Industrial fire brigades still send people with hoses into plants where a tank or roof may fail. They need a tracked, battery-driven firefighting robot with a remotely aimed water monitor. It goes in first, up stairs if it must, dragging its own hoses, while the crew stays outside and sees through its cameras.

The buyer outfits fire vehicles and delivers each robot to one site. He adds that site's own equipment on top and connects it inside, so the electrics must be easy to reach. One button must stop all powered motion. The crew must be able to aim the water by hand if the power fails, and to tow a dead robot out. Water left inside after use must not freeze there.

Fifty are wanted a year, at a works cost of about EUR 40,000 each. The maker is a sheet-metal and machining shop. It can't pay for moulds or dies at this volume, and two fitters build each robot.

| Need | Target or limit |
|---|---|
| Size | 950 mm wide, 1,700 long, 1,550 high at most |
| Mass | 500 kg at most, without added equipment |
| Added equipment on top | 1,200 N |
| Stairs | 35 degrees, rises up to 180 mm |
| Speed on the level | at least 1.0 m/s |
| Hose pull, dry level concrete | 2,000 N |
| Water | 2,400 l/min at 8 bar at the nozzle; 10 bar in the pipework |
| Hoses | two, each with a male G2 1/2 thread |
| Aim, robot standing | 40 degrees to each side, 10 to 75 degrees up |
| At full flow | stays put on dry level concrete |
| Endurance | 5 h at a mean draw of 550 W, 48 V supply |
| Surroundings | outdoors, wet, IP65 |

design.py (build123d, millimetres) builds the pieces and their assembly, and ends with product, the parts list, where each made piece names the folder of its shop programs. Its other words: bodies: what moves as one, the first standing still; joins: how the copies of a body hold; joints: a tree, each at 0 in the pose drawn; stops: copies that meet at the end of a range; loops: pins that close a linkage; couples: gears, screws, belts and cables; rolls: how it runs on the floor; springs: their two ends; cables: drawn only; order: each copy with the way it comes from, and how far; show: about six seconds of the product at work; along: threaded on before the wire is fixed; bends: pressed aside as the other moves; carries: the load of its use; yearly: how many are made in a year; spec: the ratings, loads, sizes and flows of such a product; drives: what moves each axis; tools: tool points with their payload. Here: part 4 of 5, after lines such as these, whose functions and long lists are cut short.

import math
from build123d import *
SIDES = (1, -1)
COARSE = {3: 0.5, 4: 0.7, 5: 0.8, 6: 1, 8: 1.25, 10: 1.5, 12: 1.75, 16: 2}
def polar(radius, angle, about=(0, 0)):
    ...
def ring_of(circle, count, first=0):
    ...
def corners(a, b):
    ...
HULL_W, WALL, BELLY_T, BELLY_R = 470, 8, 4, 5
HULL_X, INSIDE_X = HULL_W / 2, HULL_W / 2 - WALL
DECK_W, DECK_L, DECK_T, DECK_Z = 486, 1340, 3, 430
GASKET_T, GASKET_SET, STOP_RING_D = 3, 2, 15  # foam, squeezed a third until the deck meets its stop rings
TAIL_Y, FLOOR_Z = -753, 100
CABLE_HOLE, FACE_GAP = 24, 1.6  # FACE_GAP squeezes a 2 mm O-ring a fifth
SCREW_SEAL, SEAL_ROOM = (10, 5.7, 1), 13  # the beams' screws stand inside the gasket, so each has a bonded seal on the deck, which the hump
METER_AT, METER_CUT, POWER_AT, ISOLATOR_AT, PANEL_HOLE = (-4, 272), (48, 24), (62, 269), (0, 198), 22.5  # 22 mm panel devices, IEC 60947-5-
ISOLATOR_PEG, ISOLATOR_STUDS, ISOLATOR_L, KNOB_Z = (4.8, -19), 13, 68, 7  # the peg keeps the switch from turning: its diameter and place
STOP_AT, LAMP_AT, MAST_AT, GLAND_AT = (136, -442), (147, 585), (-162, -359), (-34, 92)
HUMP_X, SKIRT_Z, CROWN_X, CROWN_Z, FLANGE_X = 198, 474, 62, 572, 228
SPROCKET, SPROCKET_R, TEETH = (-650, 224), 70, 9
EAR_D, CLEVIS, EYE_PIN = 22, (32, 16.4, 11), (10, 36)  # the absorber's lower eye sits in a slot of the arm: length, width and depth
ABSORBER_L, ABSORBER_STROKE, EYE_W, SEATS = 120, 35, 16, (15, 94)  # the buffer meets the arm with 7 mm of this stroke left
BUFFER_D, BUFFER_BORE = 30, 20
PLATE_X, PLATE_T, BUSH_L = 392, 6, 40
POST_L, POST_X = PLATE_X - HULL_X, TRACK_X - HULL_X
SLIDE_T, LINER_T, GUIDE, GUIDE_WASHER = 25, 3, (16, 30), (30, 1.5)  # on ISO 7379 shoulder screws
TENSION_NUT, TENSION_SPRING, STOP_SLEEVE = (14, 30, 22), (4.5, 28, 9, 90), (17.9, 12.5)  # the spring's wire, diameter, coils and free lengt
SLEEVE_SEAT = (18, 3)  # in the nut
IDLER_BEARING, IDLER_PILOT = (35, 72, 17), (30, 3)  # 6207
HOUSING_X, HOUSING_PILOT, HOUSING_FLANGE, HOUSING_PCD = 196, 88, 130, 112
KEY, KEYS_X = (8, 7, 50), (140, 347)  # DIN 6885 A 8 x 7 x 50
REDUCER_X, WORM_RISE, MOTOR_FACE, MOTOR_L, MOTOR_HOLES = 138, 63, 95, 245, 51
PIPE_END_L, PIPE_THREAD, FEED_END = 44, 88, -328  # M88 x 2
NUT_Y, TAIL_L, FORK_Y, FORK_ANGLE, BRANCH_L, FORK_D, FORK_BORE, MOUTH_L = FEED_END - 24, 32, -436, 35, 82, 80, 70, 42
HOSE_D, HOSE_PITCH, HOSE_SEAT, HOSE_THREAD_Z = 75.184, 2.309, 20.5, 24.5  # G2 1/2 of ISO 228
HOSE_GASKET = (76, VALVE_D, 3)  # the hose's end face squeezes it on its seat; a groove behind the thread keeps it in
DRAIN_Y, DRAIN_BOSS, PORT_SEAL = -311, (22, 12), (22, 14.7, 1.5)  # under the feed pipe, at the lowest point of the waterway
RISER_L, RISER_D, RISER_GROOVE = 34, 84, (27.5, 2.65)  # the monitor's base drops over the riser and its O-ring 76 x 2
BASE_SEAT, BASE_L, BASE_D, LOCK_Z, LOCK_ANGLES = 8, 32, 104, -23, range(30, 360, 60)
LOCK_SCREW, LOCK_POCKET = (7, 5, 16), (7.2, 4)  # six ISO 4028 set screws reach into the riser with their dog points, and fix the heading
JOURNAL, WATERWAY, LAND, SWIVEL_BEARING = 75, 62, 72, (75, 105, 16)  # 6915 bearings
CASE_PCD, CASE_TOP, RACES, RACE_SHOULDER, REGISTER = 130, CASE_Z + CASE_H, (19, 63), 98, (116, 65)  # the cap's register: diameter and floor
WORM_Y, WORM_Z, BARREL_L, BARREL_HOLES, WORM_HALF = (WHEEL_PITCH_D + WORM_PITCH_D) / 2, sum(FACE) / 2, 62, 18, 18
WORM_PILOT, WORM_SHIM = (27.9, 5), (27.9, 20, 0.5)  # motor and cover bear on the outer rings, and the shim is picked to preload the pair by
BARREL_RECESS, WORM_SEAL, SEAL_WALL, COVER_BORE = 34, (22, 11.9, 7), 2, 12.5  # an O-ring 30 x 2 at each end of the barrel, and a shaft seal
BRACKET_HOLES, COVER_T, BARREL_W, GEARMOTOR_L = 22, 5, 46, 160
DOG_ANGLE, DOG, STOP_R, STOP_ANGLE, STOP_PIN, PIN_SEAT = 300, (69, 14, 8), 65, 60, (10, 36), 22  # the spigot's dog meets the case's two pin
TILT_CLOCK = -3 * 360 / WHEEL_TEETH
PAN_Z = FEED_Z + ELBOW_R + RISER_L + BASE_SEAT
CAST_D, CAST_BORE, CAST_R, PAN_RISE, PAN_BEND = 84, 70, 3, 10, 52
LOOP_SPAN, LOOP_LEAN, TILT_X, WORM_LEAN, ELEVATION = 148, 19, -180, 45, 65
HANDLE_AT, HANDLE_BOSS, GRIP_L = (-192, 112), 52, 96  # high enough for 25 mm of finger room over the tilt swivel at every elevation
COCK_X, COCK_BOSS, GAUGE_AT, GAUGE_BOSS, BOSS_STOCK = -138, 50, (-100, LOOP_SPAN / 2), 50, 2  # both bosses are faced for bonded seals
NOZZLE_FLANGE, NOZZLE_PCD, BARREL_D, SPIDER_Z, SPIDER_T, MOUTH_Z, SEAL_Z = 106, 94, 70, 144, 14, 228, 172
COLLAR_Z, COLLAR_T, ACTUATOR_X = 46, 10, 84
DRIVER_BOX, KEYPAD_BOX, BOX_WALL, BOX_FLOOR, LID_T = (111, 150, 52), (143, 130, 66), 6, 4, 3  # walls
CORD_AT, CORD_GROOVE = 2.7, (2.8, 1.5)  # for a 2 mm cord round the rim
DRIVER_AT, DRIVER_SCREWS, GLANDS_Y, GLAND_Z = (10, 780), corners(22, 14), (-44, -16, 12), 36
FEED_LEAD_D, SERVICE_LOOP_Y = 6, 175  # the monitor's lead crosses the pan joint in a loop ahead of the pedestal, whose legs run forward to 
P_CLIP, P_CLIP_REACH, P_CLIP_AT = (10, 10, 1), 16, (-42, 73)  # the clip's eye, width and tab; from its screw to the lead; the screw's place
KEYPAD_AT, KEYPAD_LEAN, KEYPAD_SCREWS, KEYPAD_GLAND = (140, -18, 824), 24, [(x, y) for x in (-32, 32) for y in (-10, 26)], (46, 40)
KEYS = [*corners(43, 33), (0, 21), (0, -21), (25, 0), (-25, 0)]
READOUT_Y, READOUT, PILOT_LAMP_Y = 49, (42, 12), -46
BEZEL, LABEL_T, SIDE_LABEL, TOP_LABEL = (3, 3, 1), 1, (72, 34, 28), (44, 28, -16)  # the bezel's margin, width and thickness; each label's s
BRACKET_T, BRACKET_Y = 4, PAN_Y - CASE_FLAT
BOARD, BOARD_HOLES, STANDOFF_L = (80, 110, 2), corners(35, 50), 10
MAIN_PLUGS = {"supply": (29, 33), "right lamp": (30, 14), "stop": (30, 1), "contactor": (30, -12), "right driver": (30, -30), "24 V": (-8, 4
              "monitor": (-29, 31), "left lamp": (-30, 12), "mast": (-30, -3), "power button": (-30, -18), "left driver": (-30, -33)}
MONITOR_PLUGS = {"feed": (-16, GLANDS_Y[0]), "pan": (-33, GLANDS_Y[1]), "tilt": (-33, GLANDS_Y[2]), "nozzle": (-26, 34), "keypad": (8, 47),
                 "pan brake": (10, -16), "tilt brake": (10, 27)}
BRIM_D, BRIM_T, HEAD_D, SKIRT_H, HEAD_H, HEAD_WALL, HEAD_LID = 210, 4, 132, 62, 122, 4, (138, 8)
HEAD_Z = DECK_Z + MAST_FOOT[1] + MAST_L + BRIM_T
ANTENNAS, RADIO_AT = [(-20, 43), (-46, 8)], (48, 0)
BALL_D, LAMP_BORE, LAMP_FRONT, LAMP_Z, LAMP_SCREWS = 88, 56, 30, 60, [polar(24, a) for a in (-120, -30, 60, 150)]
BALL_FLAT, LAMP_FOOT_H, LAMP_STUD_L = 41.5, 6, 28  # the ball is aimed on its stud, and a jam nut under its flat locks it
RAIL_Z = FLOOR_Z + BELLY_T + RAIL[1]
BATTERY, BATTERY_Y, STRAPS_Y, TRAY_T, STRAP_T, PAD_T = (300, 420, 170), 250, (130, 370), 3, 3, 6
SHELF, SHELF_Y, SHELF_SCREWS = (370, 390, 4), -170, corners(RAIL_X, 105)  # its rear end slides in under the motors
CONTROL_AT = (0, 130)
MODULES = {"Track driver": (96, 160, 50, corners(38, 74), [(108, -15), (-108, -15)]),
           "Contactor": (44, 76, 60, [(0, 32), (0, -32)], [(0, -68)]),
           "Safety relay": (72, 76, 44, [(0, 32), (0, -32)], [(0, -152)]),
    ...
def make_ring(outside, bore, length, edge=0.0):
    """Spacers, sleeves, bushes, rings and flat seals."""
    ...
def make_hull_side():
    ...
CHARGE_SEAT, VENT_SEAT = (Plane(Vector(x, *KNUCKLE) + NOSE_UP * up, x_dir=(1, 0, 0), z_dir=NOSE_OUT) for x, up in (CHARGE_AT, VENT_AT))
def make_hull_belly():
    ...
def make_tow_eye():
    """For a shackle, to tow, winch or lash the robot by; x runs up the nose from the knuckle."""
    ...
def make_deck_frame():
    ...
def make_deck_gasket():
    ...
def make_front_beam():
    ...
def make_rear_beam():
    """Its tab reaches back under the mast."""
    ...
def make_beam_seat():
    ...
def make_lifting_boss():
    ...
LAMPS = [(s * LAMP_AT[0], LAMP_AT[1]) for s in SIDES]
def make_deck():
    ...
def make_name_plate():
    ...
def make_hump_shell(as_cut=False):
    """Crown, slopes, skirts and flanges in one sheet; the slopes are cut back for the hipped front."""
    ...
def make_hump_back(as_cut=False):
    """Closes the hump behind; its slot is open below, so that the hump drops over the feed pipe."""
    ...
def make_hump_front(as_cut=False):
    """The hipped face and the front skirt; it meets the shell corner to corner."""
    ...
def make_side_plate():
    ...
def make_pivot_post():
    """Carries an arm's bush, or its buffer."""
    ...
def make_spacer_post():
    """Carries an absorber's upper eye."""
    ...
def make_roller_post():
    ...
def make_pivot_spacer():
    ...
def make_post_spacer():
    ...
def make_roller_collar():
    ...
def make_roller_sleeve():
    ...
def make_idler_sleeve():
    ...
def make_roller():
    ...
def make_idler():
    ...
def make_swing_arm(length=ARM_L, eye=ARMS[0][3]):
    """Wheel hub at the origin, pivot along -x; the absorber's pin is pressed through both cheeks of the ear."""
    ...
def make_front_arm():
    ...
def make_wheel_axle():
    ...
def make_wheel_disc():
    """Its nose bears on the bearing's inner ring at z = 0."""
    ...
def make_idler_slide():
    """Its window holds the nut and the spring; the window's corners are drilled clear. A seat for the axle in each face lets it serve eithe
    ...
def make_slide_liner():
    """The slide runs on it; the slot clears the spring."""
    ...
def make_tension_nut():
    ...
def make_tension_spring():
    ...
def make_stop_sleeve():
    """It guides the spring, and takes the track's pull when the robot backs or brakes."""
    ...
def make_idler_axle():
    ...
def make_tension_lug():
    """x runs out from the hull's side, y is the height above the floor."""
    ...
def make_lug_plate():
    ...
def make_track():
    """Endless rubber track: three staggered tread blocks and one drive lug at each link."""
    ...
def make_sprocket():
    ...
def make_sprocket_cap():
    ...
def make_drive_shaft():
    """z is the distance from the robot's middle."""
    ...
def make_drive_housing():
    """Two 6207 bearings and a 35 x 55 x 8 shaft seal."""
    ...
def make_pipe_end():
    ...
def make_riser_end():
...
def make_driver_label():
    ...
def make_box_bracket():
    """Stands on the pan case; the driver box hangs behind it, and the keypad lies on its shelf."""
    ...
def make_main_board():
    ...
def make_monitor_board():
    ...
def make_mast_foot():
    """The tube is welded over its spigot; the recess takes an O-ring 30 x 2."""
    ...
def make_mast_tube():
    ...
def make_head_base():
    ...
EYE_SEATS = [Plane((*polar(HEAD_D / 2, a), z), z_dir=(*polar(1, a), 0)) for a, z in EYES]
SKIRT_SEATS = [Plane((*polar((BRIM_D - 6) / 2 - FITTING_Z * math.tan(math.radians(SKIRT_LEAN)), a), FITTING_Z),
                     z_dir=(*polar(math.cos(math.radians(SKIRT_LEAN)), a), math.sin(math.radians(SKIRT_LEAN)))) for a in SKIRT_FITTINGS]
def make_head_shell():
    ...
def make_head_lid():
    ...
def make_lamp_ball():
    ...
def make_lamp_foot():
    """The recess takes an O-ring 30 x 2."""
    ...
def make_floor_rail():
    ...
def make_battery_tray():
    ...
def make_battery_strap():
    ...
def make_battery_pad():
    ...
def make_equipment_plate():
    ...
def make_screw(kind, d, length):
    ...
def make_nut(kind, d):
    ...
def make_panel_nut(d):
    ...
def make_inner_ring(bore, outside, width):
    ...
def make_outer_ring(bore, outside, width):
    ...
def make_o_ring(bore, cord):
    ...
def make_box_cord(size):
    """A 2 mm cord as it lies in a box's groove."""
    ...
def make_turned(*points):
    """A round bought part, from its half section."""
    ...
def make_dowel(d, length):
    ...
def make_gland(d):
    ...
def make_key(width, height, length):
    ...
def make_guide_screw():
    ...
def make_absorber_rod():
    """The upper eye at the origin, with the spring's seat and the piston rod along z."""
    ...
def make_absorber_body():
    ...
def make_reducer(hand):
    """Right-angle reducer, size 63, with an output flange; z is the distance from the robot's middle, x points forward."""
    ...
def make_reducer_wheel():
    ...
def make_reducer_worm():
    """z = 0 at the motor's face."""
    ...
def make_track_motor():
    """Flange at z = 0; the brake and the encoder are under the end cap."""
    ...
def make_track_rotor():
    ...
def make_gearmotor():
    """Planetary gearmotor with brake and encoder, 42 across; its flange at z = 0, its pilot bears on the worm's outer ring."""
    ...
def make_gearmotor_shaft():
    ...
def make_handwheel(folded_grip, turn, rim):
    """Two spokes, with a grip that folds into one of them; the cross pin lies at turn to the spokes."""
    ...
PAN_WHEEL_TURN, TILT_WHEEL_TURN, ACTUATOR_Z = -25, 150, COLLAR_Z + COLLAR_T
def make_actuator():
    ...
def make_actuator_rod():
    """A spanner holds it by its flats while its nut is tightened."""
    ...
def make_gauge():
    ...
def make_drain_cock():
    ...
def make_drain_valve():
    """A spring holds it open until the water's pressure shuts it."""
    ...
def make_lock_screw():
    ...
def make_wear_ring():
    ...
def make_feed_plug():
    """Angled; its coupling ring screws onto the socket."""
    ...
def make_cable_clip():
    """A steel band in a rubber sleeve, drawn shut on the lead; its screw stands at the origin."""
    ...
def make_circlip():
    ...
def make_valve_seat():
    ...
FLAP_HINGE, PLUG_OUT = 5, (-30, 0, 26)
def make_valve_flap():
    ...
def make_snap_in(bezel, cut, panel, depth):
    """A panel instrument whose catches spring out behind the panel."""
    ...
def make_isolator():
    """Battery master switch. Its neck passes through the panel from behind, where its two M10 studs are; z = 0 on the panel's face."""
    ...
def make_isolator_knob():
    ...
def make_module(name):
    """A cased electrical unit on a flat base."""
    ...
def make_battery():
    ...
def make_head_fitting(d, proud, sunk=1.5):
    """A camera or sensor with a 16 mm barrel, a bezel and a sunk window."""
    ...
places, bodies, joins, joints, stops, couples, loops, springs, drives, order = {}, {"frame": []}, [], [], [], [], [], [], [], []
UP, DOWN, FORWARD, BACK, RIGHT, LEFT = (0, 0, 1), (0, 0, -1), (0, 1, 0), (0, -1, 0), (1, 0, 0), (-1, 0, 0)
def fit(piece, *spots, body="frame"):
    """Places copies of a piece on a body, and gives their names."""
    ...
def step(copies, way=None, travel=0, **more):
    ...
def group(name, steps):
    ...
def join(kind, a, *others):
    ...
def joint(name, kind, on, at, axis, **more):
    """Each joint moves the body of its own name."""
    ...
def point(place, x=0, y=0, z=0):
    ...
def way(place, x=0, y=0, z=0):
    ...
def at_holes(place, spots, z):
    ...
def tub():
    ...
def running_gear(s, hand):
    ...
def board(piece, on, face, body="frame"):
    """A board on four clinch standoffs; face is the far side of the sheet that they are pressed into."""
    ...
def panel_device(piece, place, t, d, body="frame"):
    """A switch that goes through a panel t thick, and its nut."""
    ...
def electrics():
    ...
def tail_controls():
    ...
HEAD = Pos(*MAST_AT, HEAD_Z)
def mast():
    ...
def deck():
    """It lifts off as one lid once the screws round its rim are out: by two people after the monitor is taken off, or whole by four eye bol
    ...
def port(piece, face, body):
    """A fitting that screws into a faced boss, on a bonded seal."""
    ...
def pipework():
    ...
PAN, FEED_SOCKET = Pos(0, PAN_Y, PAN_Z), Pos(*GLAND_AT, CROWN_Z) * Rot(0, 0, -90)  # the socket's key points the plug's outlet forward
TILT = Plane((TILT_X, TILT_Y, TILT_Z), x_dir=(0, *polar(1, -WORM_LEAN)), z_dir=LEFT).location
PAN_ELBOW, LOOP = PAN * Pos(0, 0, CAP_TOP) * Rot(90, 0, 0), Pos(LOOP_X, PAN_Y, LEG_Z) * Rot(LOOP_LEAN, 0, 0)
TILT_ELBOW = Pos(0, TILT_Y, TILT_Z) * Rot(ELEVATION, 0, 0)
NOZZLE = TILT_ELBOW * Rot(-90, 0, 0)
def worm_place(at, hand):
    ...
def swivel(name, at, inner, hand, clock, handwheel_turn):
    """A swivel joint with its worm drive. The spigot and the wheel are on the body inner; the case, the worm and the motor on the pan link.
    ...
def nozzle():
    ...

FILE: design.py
def boxes():
    def on_pan(piece, *spots):
        return fit(piece, *spots, body="pan")

    [driver], rear, up = on_pan("Driver box", DRIVER), way(DRIVER, z=1), way(KEYPAD, z=1)
    posts, card = board("Monitor board", driver, DRIVER, "pan")
    face = KEYPAD * Pos(0, 0, KEYPAD_BOX[2] + LID_T)
    [lid], readout = on_pan("Keypad lid", face * Pos(0, 0, -LID_T)), on_pan("Keypad readout", face * Pos(0, READOUT_Y, 0))
    join("snap", lid, *readout)
    glands = [step(on_pan("Gland M12", *(box * Plane(p, z_dir=-Vector(w)).location for p, w, _ in ports)), way(box, *(-v for v in ports[0][1])), 12)
              for box, ports in ((DRIVER, DRIVER_PORTS[:3]), (KEYPAD, KEYPAD_PORTS[:1]))]
    [keypad], sleeve = on_pan("Keypad box", KEYPAD), on_pan("Cable sleeve", Plane(PASSAGE + Vector(9.5, 0, 0), z_dir=LEFT).location)
    join("press", keypad, *sleeve)
    bezel = on_pan("Keypad bezel", face)
    labels = (on_pan("Keypad label", KEYPAD * Plane((KEYPAD_BOX[0] / 2, 0, SIDE_LABEL[2]), x_dir=FORWARD, z_dir=RIGHT).location)
              + on_pan("Driver label", DRIVER * Plane((TOP_LABEL[2], DRIVER_BOX[1] / 2, DRIVER_BOX[2] / 2), x_dir=RIGHT, z_dir=FORWARD).location))
    for base, thin in zip((lid, keypad, driver), bezel + labels):
        join("glue", base, thin)
    return [group("boxes", [step([driver]), *posts, step(on_pan("Box bracket", Location()), FORWARD, 10), step(on_pan("Button screw M4x8", *at_holes(DRIVER, DRIVER_SCREWS, BOX_FLOOR)), rear, 55), *card,
                            step([keypad], up, 10), step(sleeve, path=[[30, 0, 0], way(KEYPAD, z=60)]), step(on_pan("Button screw M4x8", *at_holes(KEYPAD, KEYPAD_SCREWS, BOX_FLOOR)), up, 70), *glands,
                            step(on_pan("Driver box cord", DRIVER * Pos(0, 0, DRIVER_BOX[2] - CORD_GROOVE[1] / 2)), rear, 10),
                            step(on_pan("Keypad box cord", KEYPAD * Pos(0, 0, KEYPAD_BOX[2] - CORD_GROOVE[1] / 2)), up, 10),
                            step(on_pan("Driver lid", DRIVER * Pos(0, 0, DRIVER_BOX[2])), rear, 10), step(on_pan("Box screw", *at_holes(DRIVER, lid_screws(DRIVER_BOX), DRIVER_BOX[2] + LID_T)), rear, 15),
                            step(labels[:1], RIGHT, 5), step(labels[1:], UP, 5),
                            group("keypad", [step([lid]), step(bezel, up, 5), step(readout, up, 20), *panel_device("Key", at_holes(face, KEYS, 0), LID_T, 16, "pan"),
                                             *panel_device("Pilot lamp", face * Pos(0, PILOT_LAMP_Y, 0), LID_T, 12, "pan")]),
                            step(["@keypad"], up, 35), step(on_pan("Box screw", *at_holes(face, lid_screws(KEYPAD_BOX), 0)), up, 15)]),
            step(["@boxes"], BACK, 160), step(on_pan("Cap screw M6x12", *(Pos(s * BRACKET_HOLES, BRACKET_Y - BRACKET_T, PAN_Z + WORM_Z) * Rot(90, 0, 0) for s in SIDES)), BACK, 20)]


def monitor():
    joint("pan", "hinge", "frame", point(PAN), UP, range=[-45, 45])
    joint("tilt", "hinge", "pan", point(TILT), RIGHT, range=[5 - ELEVATION, 85 - ELEVATION])
    pan_stack, pan_screws, pan_crank = swivel("pan", PAN, "frame", 1, 0, PAN_WHEEL_TURN)
    tilt_stack, tilt_screws, tilt_crank = swivel("tilt", TILT, "tilt", -1, TILT_CLOCK, TILT_WHEEL_TURN)
    [elbow], [loop] = fit("Pan elbow", PAN_ELBOW, body="pan"), fit("Loop", LOOP, body="pan")
    join("weld", elbow, loop)  # TIG
    grips = [TILT_ELBOW * face_at(HANDLE_AT[0] + s * HANDLE_BOSS / 2, HANDLE_AT[1], 90 - 90 * s).location for s in SIDES]
    locks = [PAN * Plane((*polar(RISER_D / 2 - LOCK_POCKET[1] - 0.06, a), LOCK_Z), z_dir=(*polar(1, a), 0)).location for a in LOCK_ANGLES]
    clip_at = PAN * Pos(*P_CLIP_AT, CASE_TOP)
    order.extend([group("monitor", [step(fit("Base flange", PAN)), *pan_stack, group("waterway", [step([elbow]), step([loop], LEFT, 10)]), step(["@waterway"], UP, 10), *pan_screws,
                                    group("tilt head", [step(fit("Tilt elbow", TILT_ELBOW, body="tilt")), *tilt_stack]), step(["@tilt head"], RIGHT, 10), *tilt_screws, *pan_crank, *tilt_crank,
                                    *(step(fit("Handle grip", p, body="tilt"), way(p, z=1), 25) for p in grips), *nozzle(),
                                    *port("Pressure gauge", LOOP * Pos(*GAUGE_AT, GAUGE_BOSS), "pan"), *port("Drain cock", PAN_ELBOW * Pos(COCK_X, PAN_RISE + PAN_BEND, COCK_BOSS), "pan"), *boxes(),
                                    step(fit("Cable clip", clip_at, body="pan"), UP, 10), step(fit("Button screw M4x8", clip_at * Pos(0, 0, P_CLIP[2]), body="pan"), UP, 15)]),
                  step(["@monitor"], UP, 30), *(step(fit("Lock screw", p), way(p, z=1), 20) for p in locks), step(fit("Feed plug", FEED_SOCKET), path=[[0, 0, 10], [-60, 60, 0]])])


tub()
motors = [later for s, hand in zip(SIDES, ("right", "left")) for later in running_gear(s, hand)]
tail_controls()
order.extend(motors)
electrics()
deck()
pipework()
monitor()
mast()


# ================================================================ cables
def run(d, *bends_at, on=Location(), body="frame"):
    """A cable's way from corner to corner, each corner rounded to 3.3 diameters."""
    spots = [Vector(point(on, *p)) for p in bends_at]
    ways = [(b - a).normalized() for a, b in zip(spots, spots[1:])]
    marks = [(spots[0], ways[0])]
    for p, a, b in zip(spots[1:], ways, ways[1:]):
        cut = 3.3 * d * math.tan(math.radians(a.get_angle(b)) / 2)
        marks += [(p - a * cut, a), (p + b * cut, b)]
    return [[body, [round(v, 2) for v in p], [round(v, 4) for v in w]] for p, w in [*marks, (spots[-1], ways[-1])]]


def cable(d, colour, *bends_at, **where):
    return {"d": d, "finish": f"{colour} rubber", "through": run(d, *bends_at, **where)}


def bridge(d, colour, a, b, z, **where):
    """Up from one terminal, across at height z, and down to the other."""
    return cable(d, colour, a, (*a[:2], z), (*b[:2], z), b, **where)


def terminal(name, k, dx, dy):
    *_, height, _, spots = MODULES[name]
    return spots[k][0] + dx, SHELF_Y + spots[k][1] + dy, RAIL_Z + SHELF[2] + height


def main_plug(name):
    return CONTROL_AT[0] + MAIN_PLUGS[name][0], SHELF_Y + CONTROL_AT[1] + MAIN_PLUGS[name][1], RAIL_Z + STANDOFF_L + BOARD[2]


def monitor_plug(name, z=STANDOFF_L + BOARD[2]):
    return *MONITOR_PLUGS[name], z


def pole(s, dx=0):
    return s * 40 + dx, BATTERY_Y + 30 - BATTERY[1] / 2, RAIL_Z + TRAY_T + BATTERY[2] + 14


def to_tail(d, colour, start, x, z, depth, lane):
    return cable(d, colour, start, (*start[:2], lane), (x / 2, -600, lane), (x, -660, z), (x, TAIL_Y + depth, z))


def hull_cables():
    second_contact = terminal("Safety relay", 0, 22, -18)
    leads = [bridge(11, "red", pole(1), terminal("Fuse holder", 0, 0, 15), 345),
             to_tail(11, "red", terminal("Fuse holder", 0, 0, -12), ISOLATOR_STUDS, ISOLATOR_AT[1], ISOLATOR_L, 250),
             to_tail(11, "red", terminal("Contactor", 0, 6, 10), -ISOLATOR_STUDS, ISOLATOR_AT[1], ISOLATOR_L, 236),
             bridge(11, "red", terminal("Contactor", 0, -10, -14), terminal("Branch fuse holder", 0, 0, -14), 222),
             bridge(4, "red", terminal("Branch fuse holder", 0, 8, -2), terminal("Converter 24 V", 0, -6, -28), 236),
             bridge(4, "black", pole(-1, 7), terminal("Converter 24 V", 0, -20, 24), 322), bridge(4, "black", pole(-1, -8), terminal("Converter 12 V", 0, 0, 24), 322),
             bridge(6, "black", terminal("Converter 24 V", 0, -28, 10), main_plug("24 V"), 186), bridge(5, "black", terminal("Converter 12 V", 0, 20, 10), main_plug("supply"), 176),
             bridge(3, "black", main_plug("contactor"), terminal("Contactor", 0, 16, -8), 196),
             bridge(4, "red", terminal("Contactor", 0, -3, 16), terminal("Auxiliary fuse holder", 0, 4, -8), 195),
             bridge(4, "red", terminal("Auxiliary fuse holder", 0, 0, 10), terminal("Converter 12 V", 0, 0, -28), 222),
             bridge(8, "red", terminal("Branch fuse holder", 0, 0, 2), terminal("Brake chopper", 0, -46, 18), 226),
             bridge(8, "black", terminal("Track driver", 0, -30, 44), terminal("Brake chopper", 0, -20, 18), 204),
             bridge(3, "black", terminal("Converter 12 V", 0, 30, -6), terminal("Safety relay", 0, -20, 18), 186),
             bridge(3, "black", terminal("Contactor", 0, 4, -18), terminal("Safety relay", 0, 4, 18), 196),
             bridge(3, "black", terminal("Converter 24 V", 0, -30, -6), terminal("Safety relay", 0, 20, 18), 186),
             cable(4, "black", second_contact, (*second_contact[:2], DECK_Z - 27), (second_contact[0], STOP_AT[1], DECK_Z - 27), (STOP_AT[0] - 10.5, STOP_AT[1], DECK_Z - 27)),
             to_tail(3, "black", terminal("Converter 12 V", 0, 20, -20), *METER_AT, 20, 284), to_tail(3, "black", main_plug("power button"), *POWER_AT, 35, 274),
             cable(4, "black", main_plug("stop"), (*main_plug("stop")[:2], 376), (60, STOP_AT[1], 376), (90, STOP_AT[1], DECK_Z - 35), (STOP_AT[0] - 10.5, STOP_AT[1], DECK_Z - 35))]
    lead_out, socket = (0, BATTERY_Y + 180, RAIL_Z + TRAY_T + BATTERY[2]), [tuple(CHARGE_SEAT.from_local_coords((0, 0, -z))) for z in (80, 34)]
    leads.append(cable(7, "black", lead_out, (*lead_out[:2], socket[0][2]), *socket))
    for k, (s, hand) in enumerate(zip(SIDES, ("right", "left"))):
        box_y, box_top, (x, y) = SPROCKET[0] + MOTOR_FACE + 140, SPROCKET[1] + WORM_RISE + 75, LAMPS[k]
        lamp_z, plug = DECK_Z + LAMP_Z, main_plug(f"{hand} lamp")
        release, brake = [tuple(CHARGE_SEAT.from_local_coords((s * 7, 0, -z))) for z in (34, 60)], terminal("Safety relay", 0, s * 30, -2)
        leads += [bridge(8, "red", terminal("Branch fuse holder", 0, s * 6, 14), terminal("Track driver", k, s * 8, 54), 208),
                  bridge(8, "black", pole(-1, s * 4 - 3), terminal("Track driver", k, -s * 30, 54), 354 + s * 4),
                  cable(3, "black", *release, (s * 60, 400, 330), (*brake[:2], 330), brake),
                  *(bridge(7, "orange", terminal("Track driver", k, s * dx, -54), (s * (REDUCER_X - 30 + dx), box_y + 14, box_top), 400) for dx in (10, 19, 28)),
                  bridge(6, "black", terminal("Track driver", k, s * 40, -54), (s * (REDUCER_X + 10), box_y + 14, box_top), 400),
                  bridge(5, "black", terminal("Track driver", k, -s * 36, -54), terminal("Safety relay", 0, s * 30, 10), 192),
                  bridge(4, "black", terminal("Safety relay", 0, s * 30, -12), (s * (REDUCER_X - 18), box_y - 8, box_top), 385),
                  bridge(4, "black", main_plug(f"{hand} driver"), terminal("Track driver", k, -s * 10, 54), 192),
                  cable(3, "black", plug, (*plug[:2], 384), (x, y, 384), (x, y, lamp_z), (x, y + 10, lamp_z))]
    return leads


def mast_cables():
    (x, y), radio = MAST_AT, (MAST_AT[0] + RADIO_AT[0], MAST_AT[1] + RADIO_AT[1], HEAD_Z + MODULES["Radio"][2])
    leads = [cable(d, "black", start, (*start[:2], lane), (x, y + dy, lane), (x, y + dy, HEAD_Z + 58), (radio[0] - 4, y + 2 * dy, HEAD_Z + 58), (radio[0] - 4, y + 2 * dy, radio[2]))
             for d, start, lane, dy in ((5, main_plug("mast"), 368, 4), (4, terminal("Converter 12 V", 0, -30, -20), 350, -4))]
    top = radio[2] - HEAD_Z
    for k, seat in enumerate(EYE_SEATS + SKIRT_SEATS):
        back, behind, end = tuple(seat.from_local_coords((0, 0, -22))), tuple(seat.from_local_coords((0, 0, -34))), (RADIO_AT[0] - 16, 8 * k - 22)
        leads.append(cable(2, "black", back, behind, *([(*behind[:2], 48)] if seat in SKIRT_SEATS else []), (*end, 48), (*end, top), on=HEAD))
    for k, (u, v) in enumerate([*ANTENNAS, (0, 0)]):
        end = (RADIO_AT[0] + 2, 22 - 20 * k)
        leads.append(cable(2.5, "black", (u, v, HEAD_H + HEAD_LID[1] - 9), (u, v, 74 + 5 * k), (*end, 74 + 5 * k), (*end, top), on=HEAD))
    return leads


def monitor_cables():
    wall, z, pan = -DRIVER_BOX[0] / 2, GLAND_Z, {"on": DRIVER, "body": "pan"}
    plug, (x, y) = main_plug("monitor"), GLAND_AT

    def from_box(d, name, gland_y, lane, *rest):
        """Out through a gland of the driver box, and forward under the pan elbow at x = lane."""
        start, turn = (point(DRIVER, *monitor_plug(name, height)) for height in (STANDOFF_L + BOARD[2], z))
        return run(d, start, turn, (lane, *point(DRIVER, wall, gland_y, z)[1:]), *rest, body="pan")

    def backward(marks):
        return [[body, p, [-v for v in w]] for body, p, w in reversed(marks)]

    def service_loop(outlet, eye):
        """Forward from the plug's cord grip, up through a half circle and back to the clip. Only these two hold it: all between them flexes as the monitor pans."""
        low, high = (Vector(p[0], SERVICE_LOOP_Y, p[2]) for p in (outlet, eye))
        bow = Edge.make_tangent_arc(low, FORWARD, high)
        return [["frame", outlet, FORWARD]] + [["pan", [round(v, 2) for v in bow @ u], [round(v, 4) for v in bow % u]] for u in (0.25, 0.5, 0.75, 1)]

    riser, eye = run(6, plug, (*plug[:2], 396), (x, y, 396), (x, y, CROWN_Z - 24)), point(PAN, P_CLIP_AT[0] - P_CLIP_REACH, P_CLIP_AT[1], CASE_TOP + P_CLIP[0] / 2)
    feed = service_loop(point(FEED_SOCKET, *PLUG_OUT), eye) + backward(from_box(FEED_LEAD_D, "feed", GLANDS_Y[0], -92, (-92, 30, 708), (eye[0], eye[1] - 14, eye[2]), eye))
    pan_end, tilt_end = (point(worm_place(at, hand), z=-BARREL_L - GEARMOTOR_L) for at, hand in ((PAN, 1), (TILT, -1)))
    under = Vector(tilt_end) + Vector(way(worm_place(TILT, -1), z=-26))
    pan_lead = from_box(5, "pan", GLANDS_Y[1], -100, (-100, -5, 722), (-100, 50, 722), (pan_end[0] - 25, 62, 700), (pan_end[0] - 25, *pan_end[1:]), pan_end)
    tilt_lead = from_box(5, "tilt", GLANDS_Y[2], -107, (-107, -15, 726), (-107, 42, 726), (under.X, 84, 722), tuple(under + Vector(way(worm_place(TILT, -1), x=45))), tuple(under), tilt_end)

    def branch(name):
        """The cores for brake and encoder leave the motor's cable inside the box, for a plug of their own."""
        fork, end = monitor_plug(name, z - 8), monitor_plug(f"{name} brake")
        return run(3, monitor_plug(name), fork, (*end[:2], z - 8), end, **pan)

    def through_sleeve(name, dy):
        _, v, w = DRIVER_PASSAGE
        return run(3.5, monitor_plug(name), monitor_plug(name, 30), (26, v + dy, 28), (40, v + dy, w), (76, v + dy, w), **pan)

    def in_keypad(start, *rest):
        first = tuple(Plane(KEYPAD).to_local_coords(Vector(start[-1][1])))
        return start + run(3.5, first, (first[0] + 16, *first[1:]), *rest, on=KEYPAD, body="pan")[1:]

    (u, w), front = KEYPAD_GLAND, KEYPAD_BOX[1] / 2
    # The keypad's ten cores fan out to all keys, the readout and the pilot lamp; one is drawn to its end
    keypad = in_keypad(through_sleeve("keypad", -2), (0, -KEYS[4][1], 24), (0, -KEYS[4][1], KEYPAD_BOX[2] + LID_T - 24))
    nozzle_lead = (in_keypad(through_sleeve("nozzle", 2), (u, -10, 20), (u, 22, 20), (u, 46, w), (u, front + 26, w))
                   + [["pan", [178, 112, 830], [-0.15, 0.4, -0.9]], ["tilt", point(NOZZLE, ACTUATOR_X + 72, 0, ACTUATOR_Z - 12), way(NOZZLE, z=1)], ["tilt", point(NOZZLE, ACTUATOR_X + 49, 0, ACTUATOR_Z + 14), way(NOZZLE, x=-1)]])
    return [{"d": d, "finish": "black rubber", "through": marks} for d, marks in ((6, riser), (FEED_LEAD_D, feed), (5, pan_lead), (5, tilt_lead), (3, branch("pan")), (3, branch("tilt")), (3.5, keypad), (3.5, nozzle_lead))]


# Supply rails
#   48 V traction: battery, 72 Ah, 150 A and 250 A for 10 s > 150 A fuse > isolator switch > contactor, on 35 mm2 > an 80 A fuse and 16 mm2 for each track driver; the minus cores go straight back.
#     The isolator switch cuts every rail by hand, whatever the contactor does. The brake chopper, on a 60 A fuse behind the contactor, takes what the motors feed back when the battery can't.
#   24 V, 15 A: contactor > 15 A fuse > converter > main board (10 A fuse, voltage sensed) > socket on the hump > monitor. It rises softly with the converter, and falls with the contactor.
#   12 V, 10 A: isolator switch > 15 A auxiliary fuse > battery gauge and converter > radio, cameras, sensors, safety relay and the main board, which feeds the lamps and the contactor's coil by self-resetting fuses.
#   Socket on the nose: two poles charge the battery through its protection board, 15 A; on the other two an outside supply lifts the track brakes through the safety relay's NC contacts, so that a dead robot can be towed.
# Drives and inputs
#   Track motors, 48 A rated and 110 A peak each: track drivers, by three orange 10 mm2 cores. Their encoders: the same drivers, by the black cable beside these.
#   Track brakes, spring-applied, 0.5 A each: the driver's brake output > an NO contact of the safety relay > a cable of their own.
#   Pan motor 5.2 A, tilt motor 2.4 A, nozzle actuator 0.8 A: the monitor board's three bridges; each cable also carries that axis's encoder or potentiometer, and its brake.
#   Keypad, pilot lamp and readout, all on 5 V: monitor board, through the sleeve between the boxes. Monitor board: CAN from the main board, in its supply cable.
#     That cable is a PUR robot cable, made for flexing at 6 diameters and twisting 360 degrees a metre; it crosses the pan joint in a service loop from the feed plug to the clip on the pan case.
#   Stop button: its first contact feeds the contactor's coil. Its second, in series with the contactor's auxiliary contact, feeds the safety relay, whose four NO contacts carry both track brakes,
#     the drivers' safe torque off inputs and the 24 V converter's enable. So all torque ends and all brakes fall in without any program, even if the contactor has welded or the motors feed the bus.
#   Power button: main board.
#   Track drivers and radio: CAN from the main board. Cameras, gas sensor, air temperature sensor and the three antennas: radio, inside the head.
# Cables from the hull to the deck have a metre of spare length, so that the deck can be set down beside the robot; they are drawn taut
cables = hull_cables() + mast_cables() + monitor_cables()


def copies(piece, shape):
    return [place * shape for place in places[piece]]


if __name__ == "__main__":
    assembly = Compound(children=[
        *copies("Hull belly", make_hull_belly()),  # Hull belly
        *copies("Hull side", make_hull_side()),  # Hull side
        *copies("Floor rail", make_floor_rail()),  # Floor rail
        *copies("Deck frame", make_deck_frame()),  # Deck frame
        *copies("Tow eye", make_tow_eye()),  # Tow eye
        *copies("Beam seat", make_beam_seat()),  # Beam seat
        *copies("Deck gasket", make_deck_gasket()),  # Deck gasket
        *copies("Deck", make_deck()),  # Deck
        *copies("Front beam", make_front_beam()),  # Front beam
        *copies("Rear beam", make_rear_beam()),  # Rear beam
        *copies("Lifting boss", make_lifting_boss()),  # Lifting boss
        *copies("Name plate", make_name_plate()),  # Name plate
        *copies("Hump shell", make_hump_shell()),  # Hump shell
        *copies("Hump back", make_hump_back()),  # Hump back
        *copies("Hump front", make_hump_front()),  # Hump front
        *copies("Side plate", make_side_plate()),  # Side plate
        *copies("Pivot post", make_pivot_post()),  # Pivot post
        *copies("Spacer post", make_spacer_post()),  # Spacer post
        *copies("Roller post", make_roller_post()),  # Roller post
        *copies("Pivot spacer", make_pivot_spacer()),  # Pivot spacer
        *copies("Post spacer", make_post_spacer()),  # Post spacer
        *copies("Roller collar", make_roller_collar()),  # Roller collar
        *copies("Roller sleeve", make_roller_sleeve()),  # Roller sleeve
        *copies("Roller", make_roller()),  # Roller
        *copies("Swing arm", make_swing_arm()),  # Swing arm
        *copies("Front arm", make_front_arm()),  # Front arm
        *copies("Wheel axle", make_wheel_axle()),  # Wheel axle
        *copies("Wheel disc", make_wheel_disc()),  # Wheel disc
        *copies("Idler", make_idler()),  # Idler
        *copies("Idler sleeve", make_idler_sleeve()),  # Idler sleeve
        *copies("Idler slide", make_idler_slide()),  # Idler slide
        *copies("Idler axle", make_idler_axle()),  # Idler axle
        *copies("Tension lug", make_tension_lug()),  # Tension lug
        *copies("Lug plate", make_lug_plate()),  # Lug plate
        *copies("Slide liner", make_slide_liner()),  # Slide liner
        *copies("Tension nut", make_tension_nut()),  # Tension nut
        *copies("Tension spring", make_tension_spring()),  # Tension spring
        *copies("Stop sleeve", make_stop_sleeve()),  # Stop sleeve
        *copies("Sprocket", make_sprocket()),  # Sprocket
        *copies("Sprocket cap", make_sprocket_cap()),  # Sprocket cap
        *copies("Drive shaft", make_drive_shaft()),  # Drive shaft
        *copies("Drive housing", make_drive_housing()),  # Drive housing
        *copies("Pipe end", make_pipe_end()),  # Pipe end
        *copies("Riser end", make_riser_end()),  # Riser end
        *copies("Drain boss", make_drain_boss()),  # Drain boss
        *copies("Feed pipe", make_feed_pipe()),  # Feed pipe
        *copies("Pedestal foot", make_pedestal_foot()),  # Pedestal foot
        *copies("Saddle", make_saddle()),  # Saddle
        *copies("Union nut", make_union_nut()),  # Union nut
        *copies("Union tail", make_union_tail()),  # Union tail
        *copies("Twin inlet", make_twin_inlet()),  # Twin inlet
        *copies("Inlet mouth", make_inlet_mouth()),  # Inlet mouth
        *copies("Base flange", make_base_flange()),  # Base flange
        *copies("Spigot", make_spigot()),  # Spigot
        *copies("Stop dog", make_stop_dog()),  # Stop dog
        *copies("Ring nut", make_ring_nut()),  # Ring nut
        *copies("Pan worm case", make_pan_worm_case()),  # Pan worm case
        *copies("Tilt worm case", make_tilt_worm_case()),  # Tilt worm case

        *copies("Swivel cap", make_swivel_cap()),  # Swivel cap
        *copies("Wheel spacer", make_wheel_spacer()),  # Wheel spacer
        *copies("Worm", make_worm()),  # Worm
        *copies("Long worm", make_long_worm()),  # Long worm
        *copies("Worm cover", make_worm_cover()),  # Worm cover
        *copies("Pan elbow", make_pan_elbow()),  # Pan elbow
        *copies("Loop", make_loop()),  # Loop
        *copies("Tilt elbow", make_tilt_elbow()),  # Tilt elbow
        *copies("Handle grip", make_handle_grip()),  # Handle grip
        *copies("Nozzle barrel", make_nozzle_barrel()),  # Nozzle barrel
        *copies("Spider", make_spider()),  # Spider
        *copies("Baffle", make_baffle()),  # Baffle
        *copies("Nozzle sleeve", make_nozzle_sleeve()),  # Nozzle sleeve
        *copies("Actuator collar", make_actuator_collar()),  # Actuator collar
        *copies("Actuator lug", make_actuator_lug()),  # Actuator lug
        *copies("Driver box", make_driver_box()),  # Driver box
        *copies("Driver lid", make_driver_lid()),  # Driver lid
        *copies("Keypad box", make_keypad_box()),  # Keypad box
        *copies("Keypad lid", make_keypad_lid()),  # Keypad lid
        *copies("Keypad bezel", make_keypad_bezel()),  # Keypad bezel
        *copies("Keypad label", make_keypad_label()),  # Keypad label
        *copies("Driver label", make_driver_label()),  # Driver label
        *copies("Box bracket", make_box_bracket()),  # Box bracket
        *copies("Main board", make_main_board()),  # Main board
        *copies("Monitor board", make_monitor_board()),  # Monitor board
        *copies("Mast foot", make_mast_foot()),  # Mast foot
        *copies("Mast tube", make_mast_tube()),  # Mast tube
        *copies("Head base", make_head_base()),  # Head base
        *copies("Head shell", make_head_shell()),  # Head shell
        *copies("Head lid", make_head_lid()),  # Head lid
        *copies("Lamp ball", make_lamp_ball()),  # Lamp ball
        *copies("Lamp foot", make_lamp_foot()),  # Lamp foot
        *copies("Battery tray", make_battery_tray()),  # Battery tray
        *copies("Battery strap", make_battery_strap()),  # Battery strap
        *copies("Battery pad", make_battery_pad()),  # Battery pad
        *copies("Equipment plate", make_equipment_plate()),  # Equipment plate
        *copies("Deck screw", make_screw("ISO7380", 5, 12)),  # Deck screw
        *copies("Beam screw", make_screw("ISO7380", 5, 25)),  # Beam screw
        *copies("Lifting plug", make_screw("ISO4026", 10, 12)),  # Lifting plug
        *copies("Crown nut", make_nut("ISO4032", 5)),  # Crown nut
        *copies("Lamp screw", make_screw("ISO7380", 3, 8)),  # Lamp screw
        *copies("Plate screw M10", make_screw("ISO7380", 10, 20)),  # Plate screw M10
        *copies("Plate screw M8", make_screw("ISO7380", 8, 16)),  # Plate screw M8
        *copies("Button screw M6x16", make_screw("ISO7380", 6, 16)),  # Button screw M6x16
        *copies("Button screw M6x20", make_screw("ISO7380", 6, 20)),  # Button screw M6x20
        *copies("Button screw M4x8", make_screw("ISO7380", 4, 8)),  # Button screw M4x8
        *copies("Button screw M4x10", make_screw("ISO7380", 4, 10)),  # Button screw M4x10
        *copies("Box screw", make_screw("ISO7380", 4, 10)),  # Box screw
        *copies("Board screw", make_screw("ISO7380", 3, 8)),  # Board screw
        *copies("Cap screw M4x12", make_screw("ISO4762", 4, 12)),  # Cap screw M4x12
        *copies("Cap screw M4x16", make_screw("ISO4762", 4, 16)),  # Cap screw M4x16
        *copies("Cap screw M6x12", make_screw("ISO4762", 6, 12)),  # Cap screw M6x12
        *copies("Cap screw M6x16", make_screw("ISO4762", 6, 16)),  # Cap screw M6x16
        *copies("Cap screw M6x20", make_screw("ISO4762", 6, 20)),  # Cap screw M6x20
        *copies("Lug screw", make_screw("ISO4762", 8, 25)),  # Lug screw
        *copies("Case screw", make_screw("ISO4762", 6, 90)),  # Case screw
        *copies("Housing bolt", make_screw("ISO4762", 8, 30)),  # Housing bolt
        *copies("Motor screw", make_screw("ISO4762", 8, 25)),  # Motor screw
        *copies("Pedestal screw", make_screw("ISO4762", 10, 25)),  # Pedestal screw
        *copies("End bolt, thread lock", make_screw("ISO4017", 10, 20)),  # End bolt, thread lock
        *copies("Idler bolt, thread lock", make_screw("ISO4017", 12, 20)),  # Idler bolt, thread lock
        *copies("Tension screw", make_screw("ISO4017", 12, 260)),  # Tension screw
        *copies("Set screw M5", make_screw("ISO4026", 5, 6)),  # Set screw M5
        *copies("Lock screw", make_lock_screw()),  # Lock screw
        *copies("Lid screw", make_screw("ISO7380", 3, 12)),  # Lid screw
        *copies("Locknut M16", make_nut("ISO7040", 16)),  # Locknut M16
        *copies("Locknut M10", make_nut("ISO7040", 10)),  # Locknut M10
        *copies("Locknut M5", make_nut("ISO7040", 5)),  # Locknut M5
        *copies("Dome nut, thread lock", make_nut("DIN1587", 12)),  # Dome nut, thread lock
        *copies("Tension locknut", make_nut("ISO4035", 12)),  # Tension locknut
        *copies("Guide nut", make_nut("ISO4035", 12)),  # Guide nut
        *copies("Gland nut", make_nut("ISO4035", 16)),  # Gland nut
        *copies("Lamp nut", make_nut("ISO4035", 16)),  # Lamp nut
        *copies("Wheel bearing inner ring", make_inner_ring(20, 47, 14)),  # Wheel bearing inner ring
        *copies("Wheel bearing outer ring", make_outer_ring(20, 47, 14)),  # Wheel bearing outer ring
        *copies("Roller bearing inner ring", make_inner_ring(12, 28, 8)),  # Roller bearing inner ring
        *copies("Roller bearing outer ring", make_outer_ring(12, 28, 8)),  # Roller bearing outer ring
        *copies("Worm bearing inner ring", make_inner_ring(12, 28, 8)),  # Worm bearing inner ring
        *copies("Worm bearing outer ring", make_outer_ring(12, 28, 8)),  # Worm bearing outer ring
        *copies("Idler bearing inner ring", make_inner_ring(*IDLER_BEARING)),  # Idler bearing inner ring
        *copies("Idler bearing outer ring", make_outer_ring(*IDLER_BEARING)),  # Idler bearing outer ring
        *copies("Drive bearing inner ring", make_inner_ring(35, 72, 17)),  # Drive bearing inner ring
        *copies("Drive bearing outer ring", make_outer_ring(35, 72, 17)),  # Drive bearing outer ring
        *copies("Swivel bearing inner ring", make_inner_ring(*SWIVEL_BEARING)),  # Swivel bearing inner ring
        *copies("Swivel bearing outer ring", make_outer_ring(*SWIVEL_BEARING)),  # Swivel bearing outer ring
        *copies("Guide washer", make_ring(GUIDE_WASHER[0], GUIDE[0] + 0.2, GUIDE_WASHER[1])),  # Guide washer
        *copies("Stop ring", make_ring(STOP_RING_D, 5.3, GASKET_SET)),  # Stop ring
        *copies("Worm shim", make_ring(*WORM_SHIM)),  # Worm shim
        *copies("Stop pin", make_dowel(*STOP_PIN)),  # Stop pin
        *copies("Eye pin", make_dowel(*EYE_PIN)),  # Eye pin
        *copies("Circlip", make_circlip()),  # Circlip
        *copies("End washer", make_ring(44, 13.5, 4)),  # End washer
        *copies("Cross pin", make_ring(4.08, 2.4, 30, 0.3)),  # Cross pin
        *copies("Standoff", make_ring(4.2, 3, STANDOFF_L)),  # Standoff
        *copies("Gland M16", make_gland(16)),  # Gland M16
        *copies("Gland M12", make_gland(12)),  # Gland M12
        *copies("Face O-ring", make_o_ring(76, 2)),  # Face O-ring
        *copies("Riser O-ring", make_o_ring(76, 2)),  # Riser O-ring
        *copies("Swivel O-ring", make_o_ring(68, 2.5)),  # Swivel O-ring
        *copies("Cap O-ring", make_o_ring(112, 2)),  # Cap O-ring
        *copies("Barrel O-ring", make_o_ring(30, 2)),  # Barrel O-ring
        *copies("Sleeve O-ring", make_o_ring(66, 2)),  # Sleeve O-ring
        *copies("Foot O-ring", make_o_ring(30, 2)),  # Foot O-ring
        *copies("Brim O-ring", make_o_ring(168, 2)),  # Brim O-ring
        *copies("Lid O-ring", make_o_ring(110, 2)),  # Lid O-ring
        *copies("Driver box cord", make_box_cord(DRIVER_BOX)),  # Driver box cord
        *copies("Keypad box cord", make_box_cord(KEYPAD_BOX)),  # Keypad box cord
        *copies("Mast grommet", make_turned((16, -15), (CABLE_HOLE + 0.2, -15, 0.5), (CABLE_HOLE + 0.2, 0), (30, 0), (30, 2), (16, 2))),  # Mast grommet
        *copies("Cable sleeve", make_ring(12.2, 9, 22)),  # Cable sleeve
        *copies("Shaft seal", make_ring(55, 34.9, 8, 0.5)),  # Shaft seal
        *copies("Worm seal", make_ring(*WORM_SEAL, 0.5)),  # Worm seal
        *copies("Hose gasket", make_ring(*HOSE_GASKET)),  # Hose gasket
        *copies("Bonded seal", make_ring(*PORT_SEAL)),  # Bonded seal
        *copies("Screw seal", make_ring(*SCREW_SEAL)),  # Screw seal
        *copies("Wear ring", make_wear_ring()),  # Wear ring
        *copies("Shaft key", make_key(*KEY)),  # Shaft key
        *copies("Spigot key", make_key(*SPIGOT_KEY)),  # Spigot key
        *copies("Pivot bush", make_ring(24.04, 20, BUSH_L, 0.4)),  # Pivot bush
        *copies("Guide screw", make_guide_screw()),  # Guide screw
        *copies("Buffer", make_ring(BUFFER_D, BUFFER_BORE, BUSH_L)),  # Buffer
        *copies("Absorber rod", make_absorber_rod()),  # Absorber rod
        *copies("Absorber body", make_absorber_body()),  # Absorber body
        *copies("Absorber spring", make_ring(31, 22, SEATS[1] - SEATS[0])),  # Absorber spring
        *copies("Track", make_track()),  # Track
        *copies("Right reducer", make_reducer(1)),  # Right reducer
        *copies("Left reducer", make_reducer(-1)),  # Left reducer
        *copies("Reducer wheel", make_reducer_wheel()),  # Reducer wheel
        *copies("Reducer worm", make_reducer_worm()),  # Reducer worm
        *copies("Track motor", make_track_motor()),  # Track motor
        *copies("Track motor rotor", make_track_rotor()),  # Track motor rotor
        *copies("Worm wheel", make_worm_wheel()),  # Worm wheel
        *copies("Pan gearmotor", make_gearmotor()),  # Pan gearmotor
        *copies("Pan gearmotor shaft", make_gearmotor_shaft()),  # Pan gearmotor shaft
        *copies("Tilt gearmotor", make_gearmotor()),  # Tilt gearmotor
        *copies("Tilt gearmotor shaft", make_gearmotor_shaft()),  # Tilt gearmotor shaft
        *copies("Pan handwheel", make_handwheel(False, PAN_WHEEL_TURN, 20)),  # Pan handwheel
        *copies("Tilt handwheel", make_handwheel(True, TILT_WHEEL_TURN, 26)),  # Tilt handwheel
        *copies("Nozzle actuator", make_actuator()),  # Nozzle actuator
        *copies("Nozzle actuator rod", make_actuator_rod()),  # Nozzle actuator rod
        *copies("Pressure gauge", make_gauge()),  # Pressure gauge
        *copies("Drain cock", make_drain_cock()),  # Drain cock
        *copies("Drain valve", make_drain_valve()),  # Drain valve
        *copies("Feed elbow", make_feed_elbow()),  # Feed elbow
        *copies("Check valve seat", make_valve_seat()),  # Check valve seat
        *copies("Check valve flap", make_valve_flap()),  # Check valve flap
        *copies("Battery", make_battery()),  # Battery
        *copies("Battery gauge", make_snap_in((60, 36), METER_CUT, BELLY_T, 20)),  # Battery gauge
        *copies("Keypad readout", make_snap_in((48, 17), READOUT, LID_T, 12)),  # Keypad readout
        *copies("Power button", make_turned((0, -35), (19, -35), (19, -16), (22, -16), (22, 0), (32, 0), (32, 2), (28, 4), (20, 4), (20, 2.5), (17, 2.5), (17, 6, 1), (0, 6))),  # Power button
        *copies("Isolator switch", make_isolator()),  # Isolator switch
        *copies("Isolator knob", make_isolator_knob()),  # Isolator knob
        *copies("Charge socket", make_turned((0, -34), (20, -34), (20, -16), (22, -16), (22, 0), (30, 0), (30, 3), (26, 3), (26, 9, 1.5), (0, 9))),  # Charge socket
        *copies("Vent", make_turned((0, -12), (22, -12), (22, 0), (30, 0), (30, 4), (24, 4), (24, 7), (28, 7), (28, 12, 2), (0, 12))),  # Vent
        *copies("Feed socket", make_turned((0, -24), (19, -24), (19, -12), (22, -12), (22, 0), (28, 0), (28, 3), (20, 3), (20, 12), (0, 12))),  # Feed socket
        *copies("Feed plug", make_feed_plug()),  # Feed plug
        *copies("Cable clip", make_cable_clip()),  # Cable clip
        *copies("Stop button", make_turned((0, -42), (21, -42), (21, -16), (22, -16), (22, 0), (72, 0), (72, 5, 1), (44, 7), (44, 14), (62, 14), (62, 21), (54, 29), (38, 34), (0, 36))),  # Stop button
        *copies("Key", make_turned((0, -24), (14, -24), (14, -12), (16, -12), (16, 0), (21, 0), (21, 1.5), (16, 2.5), (15, 4.5, 1), (0, 4.5))),  # Key
        *copies("Pilot lamp", make_turned((0, -20), (10, -20), (10, -10), (12, -10), (12, 0), (15, 0), (15, 1.5), (9, 3), (0, 3.5))),  # Pilot lamp
        *copies("Panel nut M22", make_panel_nut(22)),  # Panel nut M22
        *copies("Panel nut M16", make_panel_nut(16)),  # Panel nut M16
        *copies("Panel nut M12", make_panel_nut(12)),  # Panel nut M12
        *copies("Lamp module", make_turned((0, 0), (LAMP_BORE - 0.2, 0), (LAMP_BORE - 0.2, 20), (44, 25), (24, 29), (0, 30))),  # Lamp module
        *copies("Rear camera", make_head_fitting(26, 4)),  # Rear camera
        *copies("Side camera", make_head_fitting(24, 3)),  # Side camera
        *copies("Front camera", make_head_fitting(22, 4)),  # Front camera
        *copies("Thermal camera", make_head_fitting(24, 3)),  # Thermal camera
        *copies("Gas sensor", make_head_fitting(30, 14)),  # Gas sensor
        *copies("Heat sensor", make_head_fitting(38, 8, 6)),  # Heat sensor
        *copies("Video antenna", make_turned((0, -9), (8, -9), (8, 0), (17, 0), (17, 22), (14, 26), (13, 110), (8, 150), (6, 216, 2), (0, 216))),  # Video antenna
        *copies("Control antenna", make_turned((0, -9), (8, -9), (8, 0), (11, 0), (11, 12), (8, 16), (6, 84, 2), (0, 84))),  # Control antenna
        *copies("Satellite antenna", make_turned((0, -9), (8, -9), (8, 0), (52, 0), (52, 7), (44, 13), (26, 16), (0, 17))),  # Satellite antenna
        *copies("Radio", make_module("Radio")),  # Radio
        *copies("Track driver", make_module("Track driver")),  # Track driver
        *copies("Contactor", make_module("Contactor")),  # Contactor
        *copies("Safety relay", make_module("Safety relay")),  # Safety relay
        *copies("Brake chopper", make_module("Brake chopper")),  # Brake chopper
        *copies("Fuse holder", make_module("Fuse holder")),  # Fuse holder
        *copies("Branch fuse holder", make_module("Branch fuse holder")),  # Branch fuse holder
        *copies("Auxiliary fuse holder", make_module("Auxiliary fuse holder")),  # Auxiliary fuse holder
        *copies("Converter 24 V", make_module("Converter 24 V")),  # Converter 24 V
        *copies("Converter 12 V", make_module("Converter 12 V")),  # Converter 12 V
    ])


def made(name, material, finish, **more):
    return {name: {"folder": name.lower().replace(" ", "_"), "material": material, "finish": finish, **more}}


def thread(male, d, pitch, z0, z1):
    return {"male": male, "d": d, "pitch": pitch, "from": [0, 0, z0], "to": [0, 0, z1]}


def hole(d, at, into, depth, pitch=None):
    return {"male": False, "d": d, "pitch": pitch or COARSE[d], "from": list(at), "to": list(Vector(at) + Vector(into) * depth)}


def reducer_threads(hand):
    return ([hole(8, (x, y, INSIDE_X), DOWN, 12) for x, y in ring_of(HOUSING_PCD, 6)]
            + [hole(8, (MOTOR_FACE, hand * WORM_RISE + u, REDUCER_X + v), LEFT, 12) for u, v in corners(MOTOR_HOLES, MOTOR_HOLES)])


WHITE, RED, BLACK, GREY, ANODISED = "#f1f0ea paint", "#d01f2b paint", "#17171a paint", "#9a8f80 paint", "#202022 anodised"
STAINLESS, ZINC_FLAKE = "stainless steel", "black zinc flake"
ABSORBER = "coil-over absorber, 120 mm between eyes, 35 mm stroke, spring 40 N/mm, 90 free and 79 fitted"
REDUCER = "right-angle reducer size 63, 20:1, hollow shaft 25"
MOTOR = "brushless motor 48 V 2 kW 3000 rpm, with encoder and 10 N m spring-applied brake"
PAN_MOTOR = "DC motor 24 V 100 W 4000 rpm with 20:1 gearhead, 4 N m, spring-applied brake of 1 N m at the output, multi-turn encoder and shaft seal, IP67"
TILT_MOTOR = "DC motor 24 V 45 W 4200 rpm with 50:1 gearhead, 4 N m, spring-applied brake of 1 N m at the output, multi-turn encoder and shaft seal, IP67"
ACTUATOR = "linear actuator 24 V 20 W, 400 N, 25 mm stroke, with end switches and potentiometer, IP67"
VALVE = "flap check valve insert DN50, 62 mm outside, 16 bar"

pieces = {
    **made("Hull belly", "mild steel S235", WHITE),
    **made("Hull side", "mild steel S235", WHITE),
    **made("Floor rail", "mild steel S235", WHITE),
    **made("Deck frame", "mild steel S235", WHITE),
    **made("Tow eye", "mild steel S235", WHITE),
    **made("Beam seat", "mild steel S235", WHITE),
    **made("Deck gasket", "foam", "black foam"),
    **made("Deck", "mild steel S235", RED),
    **made("Front beam", "mild steel S235", RED),
    **made("Rear beam", "mild steel S235", RED),
    **made("Lifting boss", "mild steel S235", RED),
    **made("Name plate", "aluminium 5052-H32", WHITE),
    **made("Hump shell", "steel DC01", RED),
    **made("Hump back", "steel DC01", RED),
    **made("Hump front", "steel DC01", RED),
    **made("Side plate", "structural steel S355", BLACK),
    **made("Pivot post", "alloy steel 42CrMo4", "blackened steel", threads=[thread(True, 16, 2, -30, -6)]),
    **made("Spacer post", "alloy steel 42CrMo4", "blackened steel", threads=[thread(True, 10, 1.5, -22, -5)]),
    **made("Roller post", "alloy steel 42CrMo4", "blackened steel", threads=[thread(True, 10, 1.5, -22, -5), thread(True, 12, 1.75, POST_L + 3, POST_L + 18)]),
    **made("Pivot spacer", "aluminium 6061-T6", ANODISED),
    **made("Post spacer", "aluminium 6061-T6", ANODISED),
    **made("Roller collar", "stainless steel 304", "stainless steel"),
    **made("Roller sleeve", "mild steel S235", "zinc steel"),
    **made("Roller", "aluminium 6061-T6", ANODISED),
    **made("Swing arm", "aluminium 6061-T6", ANODISED),
    **made("Front arm", "aluminium 6061-T6", ANODISED),
    **made("Wheel axle", "steel C45", "zinc steel"),
    **made("Wheel disc", "aluminium 6061-T6", ANODISED),
    **made("Idler", "aluminium 6061-T6", ANODISED),
    **made("Idler sleeve", "mild steel S235", "zinc steel"),
    **made("Idler slide", "structural steel S355", "blackened steel"),
    **made("Idler axle", "structural steel S355", "blackened steel"),
    **made("Tension lug", "mild steel S235", BLACK),
    **made("Lug plate", "mild steel S235", BLACK),
    **made("Slide liner", "acetal (POM)", "black plastic"),
    **made("Tension nut", "brass C360", "brass", threads=[thread(False, 12, 1.75, 0, TENSION_NUT[0] - SLEEVE_SEAT[1])]),
    **made("Tension spring", "spring steel", BLACK),
    **made("Stop sleeve", "mild steel S235", "zinc steel"),
    **made("Sprocket", "steel C45", "blackened steel"),
    **made("Sprocket cap", "structural steel S355", BLACK),
    **made("Drive shaft", "alloy steel 42CrMo4", "zinc steel"),
    **made("Drive housing", "steel C45", "blackened steel"),
    **made("Pipe end", "stainless steel 304", "stainless steel", threads=[thread(True, PIPE_THREAD, 2, 24, PIPE_END_L)]),
    **made("Riser end", "stainless steel 304", "stainless steel"),
    **made("Drain boss", "stainless steel 304", "stainless steel"),
    **made("Feed pipe", "stainless steel 304", "stainless steel"),
    **made("Pedestal foot", "stainless steel 304", "stainless steel"),
    **made("Saddle", "stainless steel 304", "stainless steel"),
    **made("Union nut", "stainless steel 304", "stainless steel", threads=[thread(False, PIPE_THREAD, 2, 0, 16)]),
    **made("Union tail", "stainless steel 304", "stainless steel"),
    **made("Twin inlet", "stainless steel 304", "stainless steel"),
    **made("Inlet mouth", "stainless steel 304", "stainless steel", threads=[thread(False, HOSE_D, HOSE_PITCH, HOSE_THREAD_Z, MOUTH_L)]),
    **made("Base flange", "stainless steel 304", "stainless steel"),
    **made("Spigot", "stainless steel 304", "stainless steel", threads=[thread(True, JOURNAL, 1.5, NUT_Z, NUT_Z + 8)]),
    **made("Stop dog", "stainless steel 304", "stainless steel"),
    **made("Ring nut", "brass C360", "brass", threads=[thread(False, JOURNAL, 1.5, 0, 7.5)]),
    **made("Pan worm case", "aluminium 6061-T6", BLACK),
    **made("Tilt worm case", "aluminium 6061-T6", GREY),
    **made("Swivel cap", "aluminium 6061-T6", GREY),
    **made("Wheel spacer", "mild steel S235", "zinc steel"),
    **made("Worm", "stainless steel 420", "stainless steel"),
    **made("Long worm", "stainless steel 420", "stainless steel"),
    **made("Worm cover", "aluminium 6061-T6", ANODISED),
    **made("Pan elbow", "aluminium A356", GREY),
    **made("Loop", "aluminium A356", GREY),
    **made("Tilt elbow", "aluminium A356", GREY, threads=[hole(10, (HANDLE_AT[0] - HANDLE_BOSS / 2, HANDLE_AT[1], 0), RIGHT, HANDLE_BOSS)]),
    **made("Handle grip", "aluminium 6061-T6", ANODISED, threads=[thread(True, 10, 1.5, -20, -4)]),
    **made("Nozzle barrel", "aluminium 6061-T6", ANODISED),
    **made("Spider", "aluminium 6061-T6", ANODISED, threads=[thread(False, 10, 1.5, 0, SPIDER_T)]),
    **made("Baffle", "aluminium 6061-T6", ANODISED, threads=[thread(True, 10, 1.5, SPIDER_Z, SPIDER_Z + SPIDER_T - 2.5)]),
    **made("Nozzle sleeve", "aluminium 6061-T6", ANODISED),
    **made("Actuator collar", "aluminium 6061-T6", ANODISED),
    **made("Actuator lug", "aluminium 6061-T6", ANODISED),
    **made("Driver box", "aluminium 6061-T6", BLACK),
    **made("Driver lid", "aluminium 5052-H32", BLACK),
    **made("Keypad box", "aluminium 6061-T6", BLACK),
    **made("Keypad lid", "aluminium 5052-H32", BLACK),
    **made("Keypad bezel", "stainless steel 304", "stainless steel"),
    **made("Keypad label", "aluminium 5052-H32", "aluminium"),
    **made("Driver label", "aluminium 5052-H32", "aluminium"),
    **made("Box bracket", "structural steel S355", BLACK),
    **made("Main board", "FR4", "green"),
    **made("Monitor board", "FR4", "green"),
    **made("Mast foot", "mild steel S235", BLACK),
    **made("Mast tube", "mild steel S235", BLACK),
    **made("Head base", "mild steel S235", BLACK),
    **made("Head shell", "aluminium 6061-T6", WHITE),
    **made("Head lid", "aluminium 5052-H32", WHITE),
    **made("Lamp ball", "aluminium 6061-T6", BLACK, threads=[hole(16, (BALL_FLAT, 0, 0), LEFT, 16.5, 1.5)]),
    **made("Lamp foot", "aluminium 6061-T6", ANODISED, threads=[thread(True, 16, 1.5, LAMP_FOOT_H + 3.15, LAMP_FOOT_H + LAMP_STUD_L)]),
    **made("Battery tray", "mild steel S235", "zinc steel"),
    **made("Battery strap", "mild steel S235", "zinc steel"),
    **made("Battery pad", "foam", "black foam"),
    **made("Equipment plate", "aluminium 5052-H32", "aluminium"),
    "Deck screw": {"bought": "ISO7380 M5x12", "finish": STAINLESS},
    "Beam screw": {"bought": "ISO7380 M5x25", "finish": STAINLESS},
    "Lifting plug": {"bought": "ISO4026 M10x12", "finish": RED},
    "Crown nut": {"bought": "ISO4032 M5", "finish": STAINLESS},
    "Lamp screw": {"bought": "ISO7380 M3x8", "finish": STAINLESS},
    "Plate screw M10": {"bought": "ISO7380 M10x20", "finish": STAINLESS},
    "Plate screw M8": {"bought": "ISO7380 M8x16", "finish": STAINLESS},
    "Button screw M6x16": {"bought": "ISO7380 M6x16", "finish": STAINLESS},
    "Button screw M6x20": {"bought": "ISO7380 M6x20", "finish": STAINLESS},
    "Button screw M4x8": {"bought": "ISO7380 M4x8", "finish": STAINLESS},
    "Button screw M4x10": {"bought": "ISO7380 M4x10", "finish": STAINLESS},
    "Box screw": {"bought": "ISO7380 M4x10", "finish": ZINC_FLAKE},
    "Board screw": {"bought": "ISO7380 M3x8", "finish": STAINLESS},
    "Cap screw M4x12": {"bought": "ISO4762 M4x12", "finish": ZINC_FLAKE},
    "Cap screw M4x16": {"bought": "ISO4762 M4x16", "finish": ZINC_FLAKE},
    "Cap screw M6x12": {"bought": "ISO4762 M6x12", "finish": ZINC_FLAKE},
    "Cap screw M6x16": {"bought": "ISO4762 M6x16", "finish": ZINC_FLAKE},
    "Cap screw M6x20": {"bought": "ISO4762 M6x20", "finish": ZINC_FLAKE},
    "Lug screw": {"bought": "ISO4762 M8x25", "finish": ZINC_FLAKE},
    "Case screw": {"bought": "ISO4762 M6x90", "finish": ZINC_FLAKE},
    "Housing bolt": {"bought": "ISO4762 M8x30", "finish": ZINC_FLAKE},
    "Motor screw": {"bought": "ISO4762 M8x25", "finish": ZINC_FLAKE},
    "Pedestal screw": {"bought": "ISO4762 M10x25", "finish": ZINC_FLAKE},
    "End bolt, thread lock": {"bought": "ISO4017 M10x20", "finish": ZINC_FLAKE},
    "Idler bolt, thread lock": {"bought": "ISO4017 M12x20", "finish": ZINC_FLAKE},
    "Tension screw": {"bought": "ISO4017 M12x260", "finish": ZINC_FLAKE},
    "Set screw M5": {"bought": "ISO4026 M5x6", "finish": STAINLESS},
    "Lock screw": {"bought": "set screw with dog point ISO 4028 M10 x 16", "finish": STAINLESS, "grams": 7, "material": "stainless steel 316", "threads": [thread(True, 10, 1.5, *LOCK_SCREW[1:])]},
    "Lid screw": {"bought": "ISO7380 M3x12", "finish": STAINLESS},
    "Locknut M16": {"bought": "ISO7040 M16", "finish": ZINC_FLAKE},
